**Painted keepsake box: product brief**

**What and who**
- A decorated wooden table box with a hinged lid, on small feet, in the manner of the late 1800s.
- Buyers keep jewellery, letters and small silver in it. Our painters decorate each box by hand, so it must give them good flat grounds.

**Goals**
- C5 envelopes (162 x 229 mm) lie flat, with finger room at the ends, in a stack 55 mm deep.
- The lid has a flat, unbroken picture field of at least 165 x 245 mm.
- No fixings or end grain show on the painted front, ends and top when the lid is shut.
- The lid stays open by itself and leaves both hands free. It opens fully with the box 30 mm from a wall.
- The shut lid leaves no gap over 0.5 mm.

**Limits**
- Outside, lid shut: 250 x 350 mm, 115 mm high.
- Empty mass: 1.5 kg at most.

**Loads and surroundings**
- 3 kg of contents, with the box lifted by its walls.
- A hand leaning on the shut lid: 100 N.
- A push on the open lid's edge: 15 N, without damage.
- Heated rooms, 35 to 60% relative humidity over the year. Nothing may split, and the painted ground may not crack.
- It stands on polished furniture without rocking or scratching.
- The lining must not tarnish silver.

**Volume and cost**
- 200 a year.
- Works cost before decoration: 90 euros. Special tooling for the whole box: 300 euros at most.

**Who makes it**
- A small furniture and box workshop with the trade's usual saws, planers, presses, lathes, CNC routers, laser cutter and spray booth. Its suppliers cover timber, veneer, sheet goods, metalwork, castings, upholstery and hardware.

---

**What the brief fixes**

A C5 envelope is 162 mm wide and the box may be 250 mm, which leaves 44 mm a side for finger room, lining, wall and moulding. I take a body of 200 x 290 mm with 9 mm walls and 2 mm linings. Inside that is 178 x 268 mm, so the envelope has 8 mm at each side and 19.5 mm at each end.

The height limit and the picture field both ask for a flat lid. A domed one that rose 30 mm more would pass 115 mm and give the painter a curve.

The hard load is the push on the open lid. The pins are 207.5 mm from the lid's front edge, so 15 N makes 3.1 Nm, and small hinges must carry it into thin wood.

The quiet load is the air. Between 35 and 60% humidity, wood goes from about 7 to 11% moisture. Maple then moves about 1.4% across its grain and hardly at all along it.

**A plinth that may swell**

The floor and the plinth are one 9.5 mm maple board, 222 x 312 mm, with the moulding cut in its edge. A framed plywood floor would move less, but it needs four more mouldings and four more mitres, which the cost aim doesn't favour.

The board's grain runs along the box. Between the screw lines under the long walls, 191 mm apart, it moves 2.7 mm, so it can't be glued to the frame. One screw in the middle of each end wall holds it central. Four more under the long walls pass through slots with 3 mm of travel across the grain, 1.5 mm each way, and each line of screws needs 1.35 mm from the driest month to the dampest.

**Corners without end grain**

A plain mitre glues end grain to end grain. Ordinary finger joints are strong but show end grain on the painted walls. I use fingers and cover them: ten to a corner, 6.5 mm high and 6.5 mm long, with a black angle-shaped post, 7 mm on each face and 2.5 mm thick, let in flush over their tips. Nine glue faces of 6.5 x 6.5 mm give 380 mm² of long-grain glue.

All four walls have horizontal grain, so they swell together. The posts' grain is upright, so they are glued only over their top 20 mm and end 0.5 mm above the base. Glued at mid-height, they would be left 0.23 mm below the rim in the dampest months, and the gap under the lid's back would grow to about 0.6 mm over them. Glued at the top, they are left only 10 x 0.7% = 0.07 mm below it.

The wall's movement gathers at the foot instead. In dry months the wall shrinks 56 x 0.7% = 0.39 mm past the post there, and the 0.5 mm slit takes it. In the dampest months the slit opens to 0.9 mm, so the finger tips behind it are blackened.

**A lid for a painter**

A solid board 210 mm wide would move 2.9 mm, cup, and crack the painted ground. Bare plywood stays flat, but its plies would show in a moulded edge. So a 6 mm maple-faced plywood panel sits in a mitred frame of solid maple. The frame's 3 mm lip hides the plies and leaves a field of 187 x 277 mm.

For the 100 N hand, I treat a strip 100 mm wide as a beam from the front wall's inner edge to the hinge pins, 193.5 mm, because the pins hold up the back. With the hand in the middle the stress there is 47 x 102.5 / 600 = 8 MPa. The panel's 3 mm lap is worst off at the back, 27.5 mm from the pins: with the hand right over it, 86 x 27.5 / 150 = 16 MPa. Plywood takes at least twice the first. The lap's strength depends on which plies are left, so it is to be tested.

**Holding the lid open**

A stay or chain would relieve the hinges, but it needs its own fixings and hangs over the contents. I choose two bought brass stop hinges, 38 x 22 mm open.

The stop angle has a narrow window. The lid balances at about 86 degrees. At 100 degrees it would reach 38 mm behind the plinth, past the 30 mm allowed. At 95 degrees it reaches 21 mm, and its centre of mass is about 16 mm behind the pins, so its weight keeps it there.

The pins stand 2.5 mm outside the back wall. The hinge's square heels reach 2.3 mm inward of the pins at the stop, so they just clear the wall.

Both leaves go into the wall, in mortises 3.8 mm deep. The lid is only 10 mm thick and needs its wood for the screws. The shut hinge is 4.2 mm thick, so the lid's back stands 0.4 mm off the rim and can't bind there.

Under the 15 N push, each of six lid screws, 7.5 mm from the pin, sees 3.1 Nm / (6 x 7.5 mm) = 69 N. Each of six wall screws, 5 mm from the edge that the leaf pries on, sees 104 N. I estimate that the lid screws can work at about 100 N and the wall screws at 200 N, still to be tested.

**Feet and linings**

Beech balls of 15 mm, cut flat above and below, stand under the corners of the walls, so a hand's weight goes straight down. Glued tenons locate them, and their shoulders carry the load. A felt pad is sunk 0.8 mm into each sole.

All felt is 2 mm polyester, because wool tarnishes silver. The end linings also hide the round reliefs at the roots of the fingers, those in the long walls with their edges.

**Made with stock tools**

At 200 a year and 300 euros for tooling, a special moulding cutter or a die doesn't pay. Plinth and lid share one moulding: a 1.5 mm nose, a 0.5 mm fillet and a 5 mm cove. Both radii are stock.

- Base, walls, lid mouldings and panel are routed. The fingers are cut from inside, and the round cutter needs 2.6 mm reliefs at their roots.
- Posts are sawn from square stock and then hollowed. They are symmetric about the diagonal, so one post fits every corner.
- Feet are turned from dowel in one chucking.
- Felt is cut flat from sheet.
- Hinges and wood screws are bought.

The end walls have the top finger and the long walls the bottom one, so no wall goes in upside down.

**Order of assembly**

1. Fill the plinth's short edges and sand them smooth. Finish the wooden pieces while they are flat, with the glue faces bare.
2. Glue the feet into the base and the pads into the feet.
3. Glue the walls, check the diagonals and let the frame set. Blacken the lowest 3 mm of the corner rebates, finger tips included, then glue in the posts by their top 20 mm, flush with the rim.
4. Screw on the base, first through the two round holes, then through the slots.
5. Paste in the wall linings and the floor pad.
6. Trim the mitres round the panel, glue the lid and line it.
7. Screw the hinges to the lid, then, with the lid open, to the back wall.

**Check against the brief**

- C5 stack: met, 178 x 268 mm inside and 64 mm from floor pad to rim.
- Picture field: met, 187 x 277 mm.
- No fixings or end grain on the painted front, ends and top: met for fixings, and for end grain on walls and lid. Missed at the plinth's short edges, which are end grain under black paint, until a sample shows that the grain stays hidden from 35 to 60% humidity. They are filled and sanded smooth before painting, at a few minutes a box.
- Lid stays open: met. Space behind: met, 21 mm.
- Gap: met at mid-season, 0.4 mm at the back with flat pieces. It follows the hinge's real thickness, with 0.1 mm to spare. In the dampest months the rim swells 0.07 mm past the two rear posts, which makes 0.4 + 0.07 = 0.47 mm there and leaves only 0.03 mm to spare. That is to be tested: a sample at 60% humidity must show that the gap over the posts stays within 0.5 mm.
- Outside size: met, 222 x 312 x 99.9 mm.
- Mass: met, about 1.2 kg. Walls and base of 15 mm board would have added 0.5 kg.
- Contents: met. With the base's own weight, six screws share about 35 N, or 6 N each, where I put even the thinner lid screws at about 100 N.
- 100 N on the lid: met in the middle by the sum above; to be tested over the panel's lap.
- 15 N on the open lid: to be tested. The lid screws have the least in hand, and each hinge's heels bear about 0.8 kN. A free box tips first, at about 13 N full, which protects the hinges from the push but not from the fall. The price is that the empty one tips at about 3 N. Before release a test must show that the fall onto the open lid does no damage, empty or full.
- Humidity: the base's slots are sufficient. The lid's mitres may open slightly in dry months, and the solid walls move 1.4% under their paint; both to be tested.
- Rocking: to be tested on each box. Scratching: met by the pads at rest; to be tested under a leaning hand, which may press the felt into its recess.
- Silver: met by the choice of felt.
- Works cost: not costed. Stock cutters, one shared moulding, a one-piece plinth and bought hinges serve it. Tooling: not costed; no special cutter or die is needed. Both sums must be worked out before release, against the 90 and the 300 euros.

design.py (build123d, millimetres) builds the pieces and their assembly, and ends with product, the parts list, where each made piece names the folder of its shop programs. Its other words: bodies: what moves as one, the first standing still; joins: how the copies of a body hold; joints: a tree, each at 0 in the pose drawn; stops: copies that meet at the end of a range; order: each copy with the way it comes from, and how far; show: about six seconds of the product at work; carries: the load of its use; yearly: how many are made in a year; spec: the ratings, loads, sizes and flows of such a product; aside: pushed off its place meanwhile.

FILE: design.py
"""Wooden casket on ball feet, with a moulded plinth and a hinged, moulded lid."""
from math import degrees, radians, sin, sqrt

from build123d import *


# Body
BODY_W, BODY_L, WALL_H = 200, 290, 66
POST_FACE, QUIRK_AT, QUIRK_DEPTH = 7, 3.5, 0.4
WALL_T = 9
FINGERS, FINGER_W, RELIEF_D = 10, 6.5, 2.6  # finger joints tie wall to wall, so all four swell and shrink alike
POST_T = 2.5
FIT, PLAY = 0.2, 0.5  # room in close and in easy fits

# Edge moulding of plinth and lid: nose, fillet, cove, flat and step
NOSE_R, FILLET_H, COVE_R, MOULDING_H = 1.5, 0.5, 5, 7.5
BASE_T, BASE_OVERHANG, BASE_STEP = 9.5, 11, 8
LID_T, LID_OVERHANG, LID_STEP = 10, 5, 8.5
LIP_W, LIP_CHAMFER = 3, 0.5  # the lid's step is a solid lip of the moulding, tight round the panel and flush with it
FRAME_W, PANEL_T, LAP_T = 30, 6, 3  # a framed plywood lid stays flat where a free board would cup

# Feet
BALL_D, FOOT_INSET = 15, 13.5
BALL_BELOW, BALL_ABOVE = 6.6, 6.2  # from the ball's centre to its sole and to its shoulder
PAD_D = 6
PAD_SUNK = 0.8  # a recess in the sole keeps the pad on when the box is slid
SOCKET_D, SOCKET_DEPTH, TENON_L, TENON_CHAMFER = 7, 7, 6.5, 0.5

# Brass stop hinges, 38 x 22 open
HINGE_L, LEAF_W, LEAF_T, KNUCKLE_D, KNUCKLE_PLAY = 38, 11, 2, 4.2, 0.1
PIN_D = 2
HINGE_PITCH, HOLE_PITCH, HOLE_AT, OPEN_ANGLE = 170, 13, 7.5, 95
PIN_OUT = 2.5  # the pins stand behind the wall, so the heels and the lid's overhang swing clear
MORTISE_DEPTH = 3.8  # the shut hinge stands just proud, so the lid doesn't bind on the back wall

# Countersunk wood screws
HINGE_SCREW_D, HINGE_SCREW_L, HINGE_PILOT_D, HINGE_PILOT_DEPTH = 2, 16, 1.4, 14.5
LID_SCREW_L, LID_PILOT_DEPTH = 10, 8
BASE_SCREW_D, BASE_SCREW_L, BASE_PILOT_D, BASE_PILOT_DEPTH = 2.5, 20, 1.8, 12
SCREW_PITCH, CLEAR_D, SINK_D, SLOT_TRAVEL = 200, 3, 5.4, 3

# Lining and pads of polyester felt, which doesn't tarnish silver as wool does
FELT_T, LINING_H = 2, 62

BASE_W, BASE_L = BODY_W + 2 * BASE_OVERHANG, BODY_L + 2 * BASE_OVERHANG
LID_W, LID_L = BODY_W + 2 * LID_OVERHANG, BODY_L + 2 * LID_OVERHANG
PANEL_INSET = LID_STEP + LIP_W
PANEL_W, PANEL_L = LID_W - 2 * PANEL_INSET, LID_L - 2 * PANEL_INSET
RECESS_W, RECESS_L = LID_W - 2 * FRAME_W, LID_L - 2 * FRAME_W
INNER_W, INNER_L = BODY_W - 2 * WALL_T, BODY_L - 2 * WALL_T
LINED_W, LINED_L = INNER_W - 2 * FELT_T, INNER_L - 2 * FELT_T
FINGER_L, FINGER_PITCH = WALL_T - POST_T, (WALL_H - FINGER_W) / (FINGERS - 1)
NOTCH_DEPTH = FINGER_L + FIT
POST_LAP = POST_FACE - POST_T
POST_H = WALL_H - PLAY  # flush with the rim and glued only near it, the posts let the walls shrink at the foot
COVE_Z = 2 * NOSE_R + FILLET_H
LEDGE_T = LID_T - LAP_T
TENON_D = SOCKET_D - FIT
KNUCKLE_R = KNUCKLE_D / 2
MORTISE_L = HINGE_L + PLAY
BALL_Z = FELT_T - PAD_SUNK + BALL_BELOW
BASE_Z = BALL_Z + BALL_ABOVE
FLOOR_Z = BASE_Z + BASE_T
RIM_Z = FLOOR_Z + WALL_H
PIN_Z = RIM_Z - MORTISE_DEPTH + KNUCKLE_R
LID_Z = PIN_Z + KNUCKLE_R
PANEL_Z = LID_Z + LID_T - PANEL_T

FEET = [(i * (BASE_W / 2 - FOOT_INSET), j * (BASE_L / 2 - FOOT_INSET)) for j in (-1, 1) for i in (-1, 1)]
FINGER_ZS = [FINGER_W / 2 + n * FINGER_PITCH for n in range(FINGERS)]
END_FINGER_ZS, LONG_FINGER_ZS = FINGER_ZS[1::2], FINGER_ZS[::2]  # a wall that is upside down won't go in
END_SCREW_XS, LONG_SCREW_XS = [0], [-SCREW_PITCH / 2, SCREW_PITCH / 2]
FIXED_SCREWS = [(x, j * (BODY_L - WALL_T) / 2) for j in (-1, 1) for x in END_SCREW_XS]
SLOT_SCREWS = [(i * (BODY_W - WALL_T) / 2, y) for i in (-1, 1) for y in LONG_SCREW_XS]
HINGE_XS = [-HINGE_PITCH / 2, HINGE_PITCH / 2]
HOLE_XS = [x + i * HOLE_PITCH for x in HINGE_XS for i in (-1, 0, 1)]
WALL_PILOTS = [(x, HOLE_AT - PIN_OUT) for x in HOLE_XS]
LID_PILOTS = [(x, y + LID_OVERHANG) for x, y in WALL_PILOTS]
FROM_EDGE = (Align.CENTER, Align.MIN)
FROM_BELOW = Rot(180, 0, 0)


def moulding_section(width, step, top):
    """The nose is at the origin; from the step inward the height is top."""
    cove_top = NOSE_R + sqrt(COVE_R**2 - (COVE_Z + COVE_R - MOULDING_H) ** 2)
    with BuildSketch() as section:
        with BuildLine():
            nose = ThreePointArc((NOSE_R, 0), (0, NOSE_R), (NOSE_R, 2 * NOSE_R))
            riser = Line(nose @ 1, (NOSE_R, COVE_Z))
            cove = RadiusArc(riser @ 1, (cove_top, MOULDING_H), -COVE_R)
            Polyline(cove @ 1, (step, MOULDING_H), (step, top), (width, top), (width, 0), nose @ 0)
        make_face()
    return section.sketch


def make_base():
    # The grain runs along the box. The blank is three edge-glued boards, drawn as one
    with BuildPart() as base:
        for plane, size, mode in ((Plane.XZ, BASE_W, Mode.ADD), (Plane.YZ, BASE_L, Mode.INTERSECT)):
            with BuildSketch(plane):
                with Locations((-size / 2, 0)):
                    add(moulding_section(size / 2, BASE_STEP, BASE_T))
                mirror(about=Plane.YZ)
            extrude(amount=BASE_L, both=True, mode=mode)
        with Locations(FEET), Locations(FROM_BELOW):
            Hole(SOCKET_D / 2, SOCKET_DEPTH)
        with Locations(FIXED_SCREWS), Locations(FROM_BELOW):
            CounterSinkHole(CLEAR_D / 2, SINK_D / 2, counter_sink_angle=90)
        # Countersunk slots let the base swell and shrink across its grain
        with BuildSketch(), Locations(SLOT_SCREWS):
            SlotCenterToCenter(SLOT_TRAVEL, CLEAR_D)
        extrude(amount=BASE_T, mode=Mode.SUBTRACT)
        with BuildSketch(), Locations(SLOT_SCREWS):
            SlotCenterToCenter(SLOT_TRAVEL, SINK_D)
        extrude(amount=(SINK_D - CLEAR_D) / 2, taper=45, mode=Mode.SUBTRACT)
    return base.part


def make_foot():
    """The origin is the ball's centre."""
    with BuildPart() as foot:
        with BuildSketch(Plane.XZ):
            Circle(BALL_D / 2)
            with Locations((0, -BALL_BELOW)):
                Rectangle(BALL_D, BALL_BELOW + BALL_ABOVE, align=Align.MIN, mode=Mode.INTERSECT)
            with Locations((0, BALL_ABOVE)):
                Rectangle(TENON_D / 2, TENON_L, align=Align.MIN)
        revolve(axis=Axis.Z)
        chamfer(foot.edges().sort_by(Axis.Z)[-1], TENON_CHAMFER)
        with Locations(Pos(0, 0, -BALL_BELOW) * FROM_BELOW):
            Hole(PAD_D / 2, PAD_SUNK)
    return foot.part


def make_foot_pad():
    with BuildPart() as pad:
        with BuildSketch():
            Circle(PAD_D / 2)
        extrude(amount=FELT_T)
    return pad.part


def make_corner_post():
    """The origin is the outer corner; each outer face has a quirk."""
    with BuildPart() as post:
        with BuildSketch():
            Rectangle(POST_FACE, POST_T, align=Align.MIN)
            Rectangle(POST_T, POST_FACE, align=Align.MIN)
            with Locations((QUIRK_AT, 0), (0, QUIRK_AT)):
                RegularPolygon(QUIRK_DEPTH, 4, mode=Mode.SUBTRACT)
        extrude(amount=POST_H)
    return post.part


def plain_wall(inner_length, finger_zs, screw_xs):
    """Along x, the outer face at y = 0 and rebated for the posts, with pilots for the base screws in the lower edge."""
    length = inner_length + 2 * FINGER_L
    with BuildPart() as wall:
        with BuildSketch():
            Rectangle(length, WALL_T, align=FROM_EDGE)
            with GridLocations(length - POST_LAP, 0, 2, 1):
                Rectangle(POST_LAP, POST_T, align=FROM_EDGE, mode=Mode.SUBTRACT)
        extrude(amount=WALL_H)
        # Notches from the inner face leave the fingers, each with two round reliefs at its root
        with BuildSketch(Plane.XZ.offset(-WALL_T)):
            with Locations((inner_length / 2, 0)):
                Rectangle(FINGER_L, WALL_H, align=Align.MIN)
                with Locations([(0, z) for z in finger_zs]):
                    Rectangle(2 * FINGER_L, FINGER_W, mode=Mode.SUBTRACT)
                    with GridLocations(0, FINGER_W + RELIEF_D, 1, 2):
                        Circle(RELIEF_D / 2)
            mirror(about=Plane.YZ)
        extrude(amount=NOTCH_DEPTH, dir=(0, -1, 0), mode=Mode.SUBTRACT)
        with Locations([(x, WALL_T / 2) for x in screw_xs]), Locations(FROM_BELOW):
            Hole(BASE_PILOT_D / 2, BASE_PILOT_DEPTH)
    return wall.part


def make_end_wall():
    return plain_wall(INNER_W, END_FINGER_ZS, END_SCREW_XS)


def make_front_wall():
    return plain_wall(INNER_L, LONG_FINGER_ZS, LONG_SCREW_XS)


def make_back_wall():
    with BuildPart() as wall:
        add(plain_wall(INNER_L, LONG_FINGER_ZS, LONG_SCREW_XS))
        # The mortises take both leaves, so the thin lid keeps its wood for the screws
        with BuildSketch(Plane.XY.offset(WALL_H)), Locations([(x, 0) for x in HINGE_XS]):
            Rectangle(MORTISE_L, WALL_T, align=FROM_EDGE)
        extrude(amount=-MORTISE_DEPTH, mode=Mode.SUBTRACT)
        with Locations(WALL_PILOTS), Locations((0, 0, WALL_H - MORTISE_DEPTH)):
            Hole(HINGE_PILOT_D / 2, HINGE_PILOT_DEPTH)
    return wall.part


def lid_moulding(length):
    """Along x, the nose at y = 0, rebated for the panel and mitred at both ends."""
    with BuildPart() as moulding:
        with BuildSketch(Plane.YZ) as section:
            add(moulding_section(FRAME_W, LID_STEP, LID_T))
            chamfer(section.vertices().group_by(Axis.Y)[-1].sort_by(Axis.X)[0], LIP_CHAMFER)
            with Locations((PANEL_INSET, LEDGE_T)):
                Rectangle(FRAME_W, LAP_T, align=Align.MIN, mode=Mode.SUBTRACT)
        extrude(amount=length / 2, both=True)
        with BuildSketch():
            Trapezoid(length, FRAME_W, 45, align=FROM_EDGE)
        extrude(amount=LID_T, mode=Mode.INTERSECT)
    return moulding.part


def make_end_moulding():
    return lid_moulding(LID_W)


def make_front_moulding():
    return lid_moulding(LID_L)


def make_back_moulding():
    with BuildPart() as moulding:
        add(lid_moulding(LID_L))
        # Blind pilots for the hinge screws
        with Locations(LID_PILOTS), Locations(FROM_BELOW):
            Hole(HINGE_PILOT_D / 2, LID_PILOT_DEPTH)
    return moulding.part


def make_lid_panel():
    """Rebated underneath, so that it laps the mouldings' ledge."""
    with BuildPart() as panel:
        with BuildSketch():
            Rectangle(RECESS_W - FIT, RECESS_L - FIT)
        extrude(amount=PANEL_T)
        with BuildSketch(Plane.XY.offset(PANEL_T)):
            Rectangle(PANEL_W, PANEL_L)
        extrude(amount=-LAP_T)
    return panel.part


def felt(width, length):
    with BuildPart() as sheet:
        with BuildSketch():
            Rectangle(width, length)
        extrude(amount=FELT_T)
    return sheet.part


def make_floor_pad():
    return felt(LINED_W - FIT, LINED_L - FIT)


def make_end_lining():
    return felt(INNER_W - FIT, LINING_H)


def make_long_lining():
    return felt(LINED_L - FIT, LINING_H)


def make_lid_lining():
    return felt(RECESS_W - FIT, RECESS_L - FIT)


def hinge_leaf(on_lid):
    """The pin lies along x. Square heels on the lid leaf's knuckles meet the wall leaf at the open angle."""
    side, knuckle = (1 if on_lid else -1), HINGE_L / 5
    stop_face = KNUCKLE_R * sqrt(2) * sin(radians(OPEN_ANGLE - 45))
    with BuildPart() as leaf:
        with BuildSketch(Plane.YZ):
            Circle(KNUCKLE_R)
            with Locations((LEAF_W / 2, side * (KNUCKLE_R - LEAF_T / 2))):
                Rectangle(LEAF_W, LEAF_T)
            if on_lid:
                Rectangle(KNUCKLE_R, KNUCKLE_R, align=Align.MAX)
                Circle((PIN_D + KNUCKLE_PLAY) / 2, mode=Mode.SUBTRACT)
        extrude(amount=HINGE_L / 2, both=True)
        with GridLocations(2 * knuckle, 0, 3 if on_lid else 2, 1):
            Box(knuckle + KNUCKLE_PLAY, 2 * stop_face, 2 * KNUCKLE_D, mode=Mode.SUBTRACT)
        if not on_lid:
            Cylinder(PIN_D / 2, HINGE_L, rotation=(0, 90, 0))
        face = Plane((0, HOLE_AT, side * (KNUCKLE_R - LEAF_T)), x_dir=(1, 0, 0), z_dir=(0, 0, -side))
        with Locations(face), GridLocations(HOLE_PITCH, 0, 3, 1):
            CounterSinkHole((HINGE_SCREW_D + FIT) / 2, HINGE_SCREW_D, counter_sink_angle=90)
    return leaf.part


def wood_screw(d, length):
    with BuildPart() as screw:
        with BuildSketch(Plane.XZ):
            Polygon((0, 0), (0, -length), (d / 20, -length), (d / 2, 1.2 * d - length), (d / 2, -d / 2), (d, 0), align=None)
        revolve(axis=Axis.Z)
    return screw.part


if __name__ == "__main__":
    # The outer face of each wall, with y inward. The hinged back is on the right
    ends = [Rot(0, 0, angle) * Pos(0, -BODY_L / 2) for angle in (0, 180)]
    front, back = [Rot(0, 0, angle) * Pos(0, -BODY_W / 2) for angle in (-90, 90)]
    corners = [end * Pos(-BODY_W / 2, 0) for end in ends] + [face * Pos(-BODY_L / 2, 0) for face in (front, back)]
    on_base = Pos(0, 0, FLOOR_Z)
    on_rim = Pos(0, -LID_OVERHANG, LID_Z)
    on_wall = Pos(0, WALL_T, FLOOR_Z + LINING_H / 2) * Rot(-90, 0, 0)
    pin_line = back * Pos(0, -PIN_OUT, PIN_Z)
    hinges = [pin_line * Pos(x, 0) for x in HINGE_XS]
    wall_holes = [pin_line * Pos(x, HOLE_AT, LEAF_T - KNUCKLE_R) for x in HOLE_XS]
    lid_holes = [pin_line * Pos(x, HOLE_AT, KNUCKLE_R - LEAF_T) * FROM_BELOW for x in HOLE_XS]
    base_holes = [Pos(x, y, BASE_Z + SINK_D / 2 - BASE_SCREW_D) * FROM_BELOW for x, y in FIXED_SCREWS + SLOT_SCREWS]

    assembly = Compound(children=[
        Pos(0, 0, BASE_Z) * make_base(),  # Base-1
        *[Pos(x, y, BALL_Z) * make_foot() for x, y in FEET],  # Foot
        *[Pos(x, y) * make_foot_pad() for x, y in FEET],  # Foot pad
        *[corner * Pos(0, 0, RIM_Z - POST_H) * make_corner_post() for corner in corners],  # Corner post
        *[end * on_base * make_end_wall() for end in ends],  # End wall
        front * on_base * make_front_wall(),  # Front wall-1
        back * on_base * make_back_wall(),  # Back wall-1
        *[hole * wood_screw(BASE_SCREW_D, BASE_SCREW_L) for hole in base_holes],  # Base screw
        *[end * on_wall * make_end_lining() for end in ends],  # End lining
        *[face * on_wall * make_long_lining() for face in (front, back)],  # Long lining
        on_base * make_floor_pad(),  # Floor pad-1
        *[end * on_rim * make_end_moulding() for end in ends],  # End moulding
        front * on_rim * make_front_moulding(),  # Front moulding-1
        back * on_rim * make_back_moulding(),  # Back moulding-1
        Pos(0, 0, PANEL_Z) * make_lid_panel(),  # Lid panel-1
        Pos(0, 0, PANEL_Z - FELT_T) * make_lid_lining(),  # Lid lining-1
        *[hinge * hinge_leaf(on_lid=False) for hinge in hinges],  # Hinge wall leaf
        *[hinge * hinge_leaf(on_lid=True) for hinge in hinges],  # Hinge lid leaf
        *[hole * wood_screw(HINGE_SCREW_D, HINGE_SCREW_L) for hole in wall_holes],  # Hinge screw
        *[hole * wood_screw(HINGE_SCREW_D, LID_SCREW_L) for hole in lid_holes],  # Hinge lid screw
    ])


def copies(name, last, first=1):
    return [f"{name}-{n}" for n in range(first, last + 1)]


def made(material, finish, *names):
    return {name: {"folder": name.lower().replace(" ", "_"), "material": material, "finish": finish} for name in names}


def put(names, way, travel=30):
    return {"put": names, "from": way, "travel": travel}


UP, DOWN, ALONG = [0, 0, 1], [0, 0, -1], [0, 1, 0]
SIDES = [[0, -1, 0], ALONG, [-1, 0, 0], [1, 0, 0]]  # outward from the two ends, the front and the back
HINGE = {"bought": f"brass stop hinge {HINGE_L} x {2 * LEAF_W}, {OPEN_ANGLE} degrees", "material": "brass", "finish": "brass"}
WALL_POSTS = {"End wall-1": (1, 4), "End wall-2": (2, 3), "Front wall-1": (1, 3), "Back wall-1": (2, 4)}
MOULDINGS = [*copies("End moulding", 2), "Front moulding-1", "Back moulding-1"]
WALL_SCREWS, LID_SCREWS = copies("Hinge screw", 6), copies("Hinge lid screw", 6)
LID = ["Lid panel-1", *MOULDINGS, "Lid lining-1", *copies("Hinge lid leaf", 2), *LID_SCREWS]
SHUT_ANGLE = -round(degrees((LID_Z - RIM_Z) / (BODY_W + PIN_OUT)), 2)  # drawn level, the lid settles onto the front wall

product = {
    "name": "Wooden casket on ball feet",
    "yearly": 200,
    "pieces": {
        **made("maple", "black paint", "Base", "Corner post", "End moulding", "Front moulding", "Back moulding"),
        **made("maple", "cherry", "End wall", "Front wall", "Back wall"),  # cherry is the varnish's tint
        **made("plywood", "cherry", "Lid panel"),  # maple-faced, under the same varnish
        **made("beech", "black paint", "Foot"),
        **made("felt", "dark green felt", "Foot pad", "End lining", "Long lining", "Floor pad", "Lid lining"),
        "Hinge wall leaf": HINGE,
        "Hinge lid leaf": HINGE,
        "Hinge screw": {"bought": f"WOOD {HINGE_SCREW_D}x{HINGE_SCREW_L}", "material": "brass", "finish": "brass"},
        "Hinge lid screw": {"bought": f"WOOD {HINGE_SCREW_D}x{LID_SCREW_L}", "material": "brass", "finish": "brass"},
        "Base screw": {"bought": f"WOOD {BASE_SCREW_D}x{BASE_SCREW_L}"},
    },
    "bodies": {
        "box": ["Base-1"],
        "lid": LID,
    },
    "joins": [
        *[[foot, "Base-1", "glue"] for foot in copies("Foot", 4)],
        *[[pad, foot, "glue"] for pad, foot in zip(copies("Foot pad", 4), copies("Foot", 4))],
        *[[end, long, "glue"] for end in copies("End wall", 2) for long in ("Front wall-1", "Back wall-1")],
        *[[wall, f"Corner post-{n}", "glue"] for wall, posts in WALL_POSTS.items() for n in posts],
        *[[lining, wall, "glue"] for lining, wall in zip(copies("End lining", 2) + copies("Long lining", 2), WALL_POSTS)],
        ["Floor pad-1", "Base-1", "glue"],
        *[[end, long, "glue"] for end in MOULDINGS[:2] for long in MOULDINGS[2:]],
        *[["Lid panel-1", piece, "glue"] for piece in [*MOULDINGS, "Lid lining-1"]],
    ],
    "joints": [{"name": "lid", "type": "hinge", "on": "box", "moves": "lid",
                "at": [BODY_W / 2 + PIN_OUT, 0, PIN_Z], "axis": ALONG, "range": [SHUT_ANGLE, OPEN_ANGLE]}],
    "stops": [{"joint": "lid", "at": SHUT_ANGLE, "between": ["Front moulding-1", "Front wall-1"]},
              {"joint": "lid", "at": OPEN_ANGLE, "between": ["Hinge lid leaf-1", "Hinge wall leaf-1"]}],
    "order": [
        {"put": ["Base-1"]},
        put(copies("Foot", 4), DOWN),
        put(copies("Foot pad", 4), DOWN),
        # The walls are glued, clamped both ways and left to set square before they meet the base
        {"group": "frame", "steps": [
            *[put([wall], side) for wall, side in zip(WALL_POSTS, SIDES)],
            *[put([post], side) for post, side in zip(copies("Corner post", 4), SIDES)]]},
        put(["@frame"], UP),
        put(copies("Base screw", 2), DOWN, 40),  # in round holes: these centre the frame on the base
        put(copies("Base screw", 6, first=3), DOWN, 40),
        put(copies("End lining", 2), UP, 80),
        put(copies("Long lining", 2), UP, 80),
        put(["Floor pad-1"], UP, 80),
        {"group": "lid", "steps": [
            {"put": ["Lid panel-1"]},
            *[put([moulding], side) for moulding, side in zip(MOULDINGS, SIDES)],  # clamped onto the panel's edges
            put(["Lid lining-1"], DOWN),
            *[put([f"Hinge lid leaf-{n}", f"Hinge wall leaf-{n}"], DOWN) for n in (1, 2)],
            {**put(LID_SCREWS, DOWN), "aside": dict.fromkeys(copies("Hinge wall leaf", 2), [2 * LEAF_W, 0, 0])}]},
        put(["@lid"], UP),
        {**put(WALL_SCREWS, UP), "aside": dict.fromkeys(LID, [LID_W, 0, 0])},
    ],
    "show": [{"move": {"lid": OPEN_ANGLE}, "seconds": 2.5}, {"move": {"lid": OPEN_ANGLE}, "seconds": 1},
             {"move": {"lid": 0}, "seconds": 2.5}],
    "carries": [{"on": ["Base-1"], "newtons": 30}],  # the contents
    "spec": {"size": [BASE_W, BASE_L, LID_Z + LID_T], "grams": 1200,
             "loads": [{"on": "Lid panel-1", "newtons": 100, "way": DOWN},  # a hand leans on the shut lid
                       {"joint": "lid", "newtons": 15}]},  # on the open lid: even the full box slides or tips before this
}
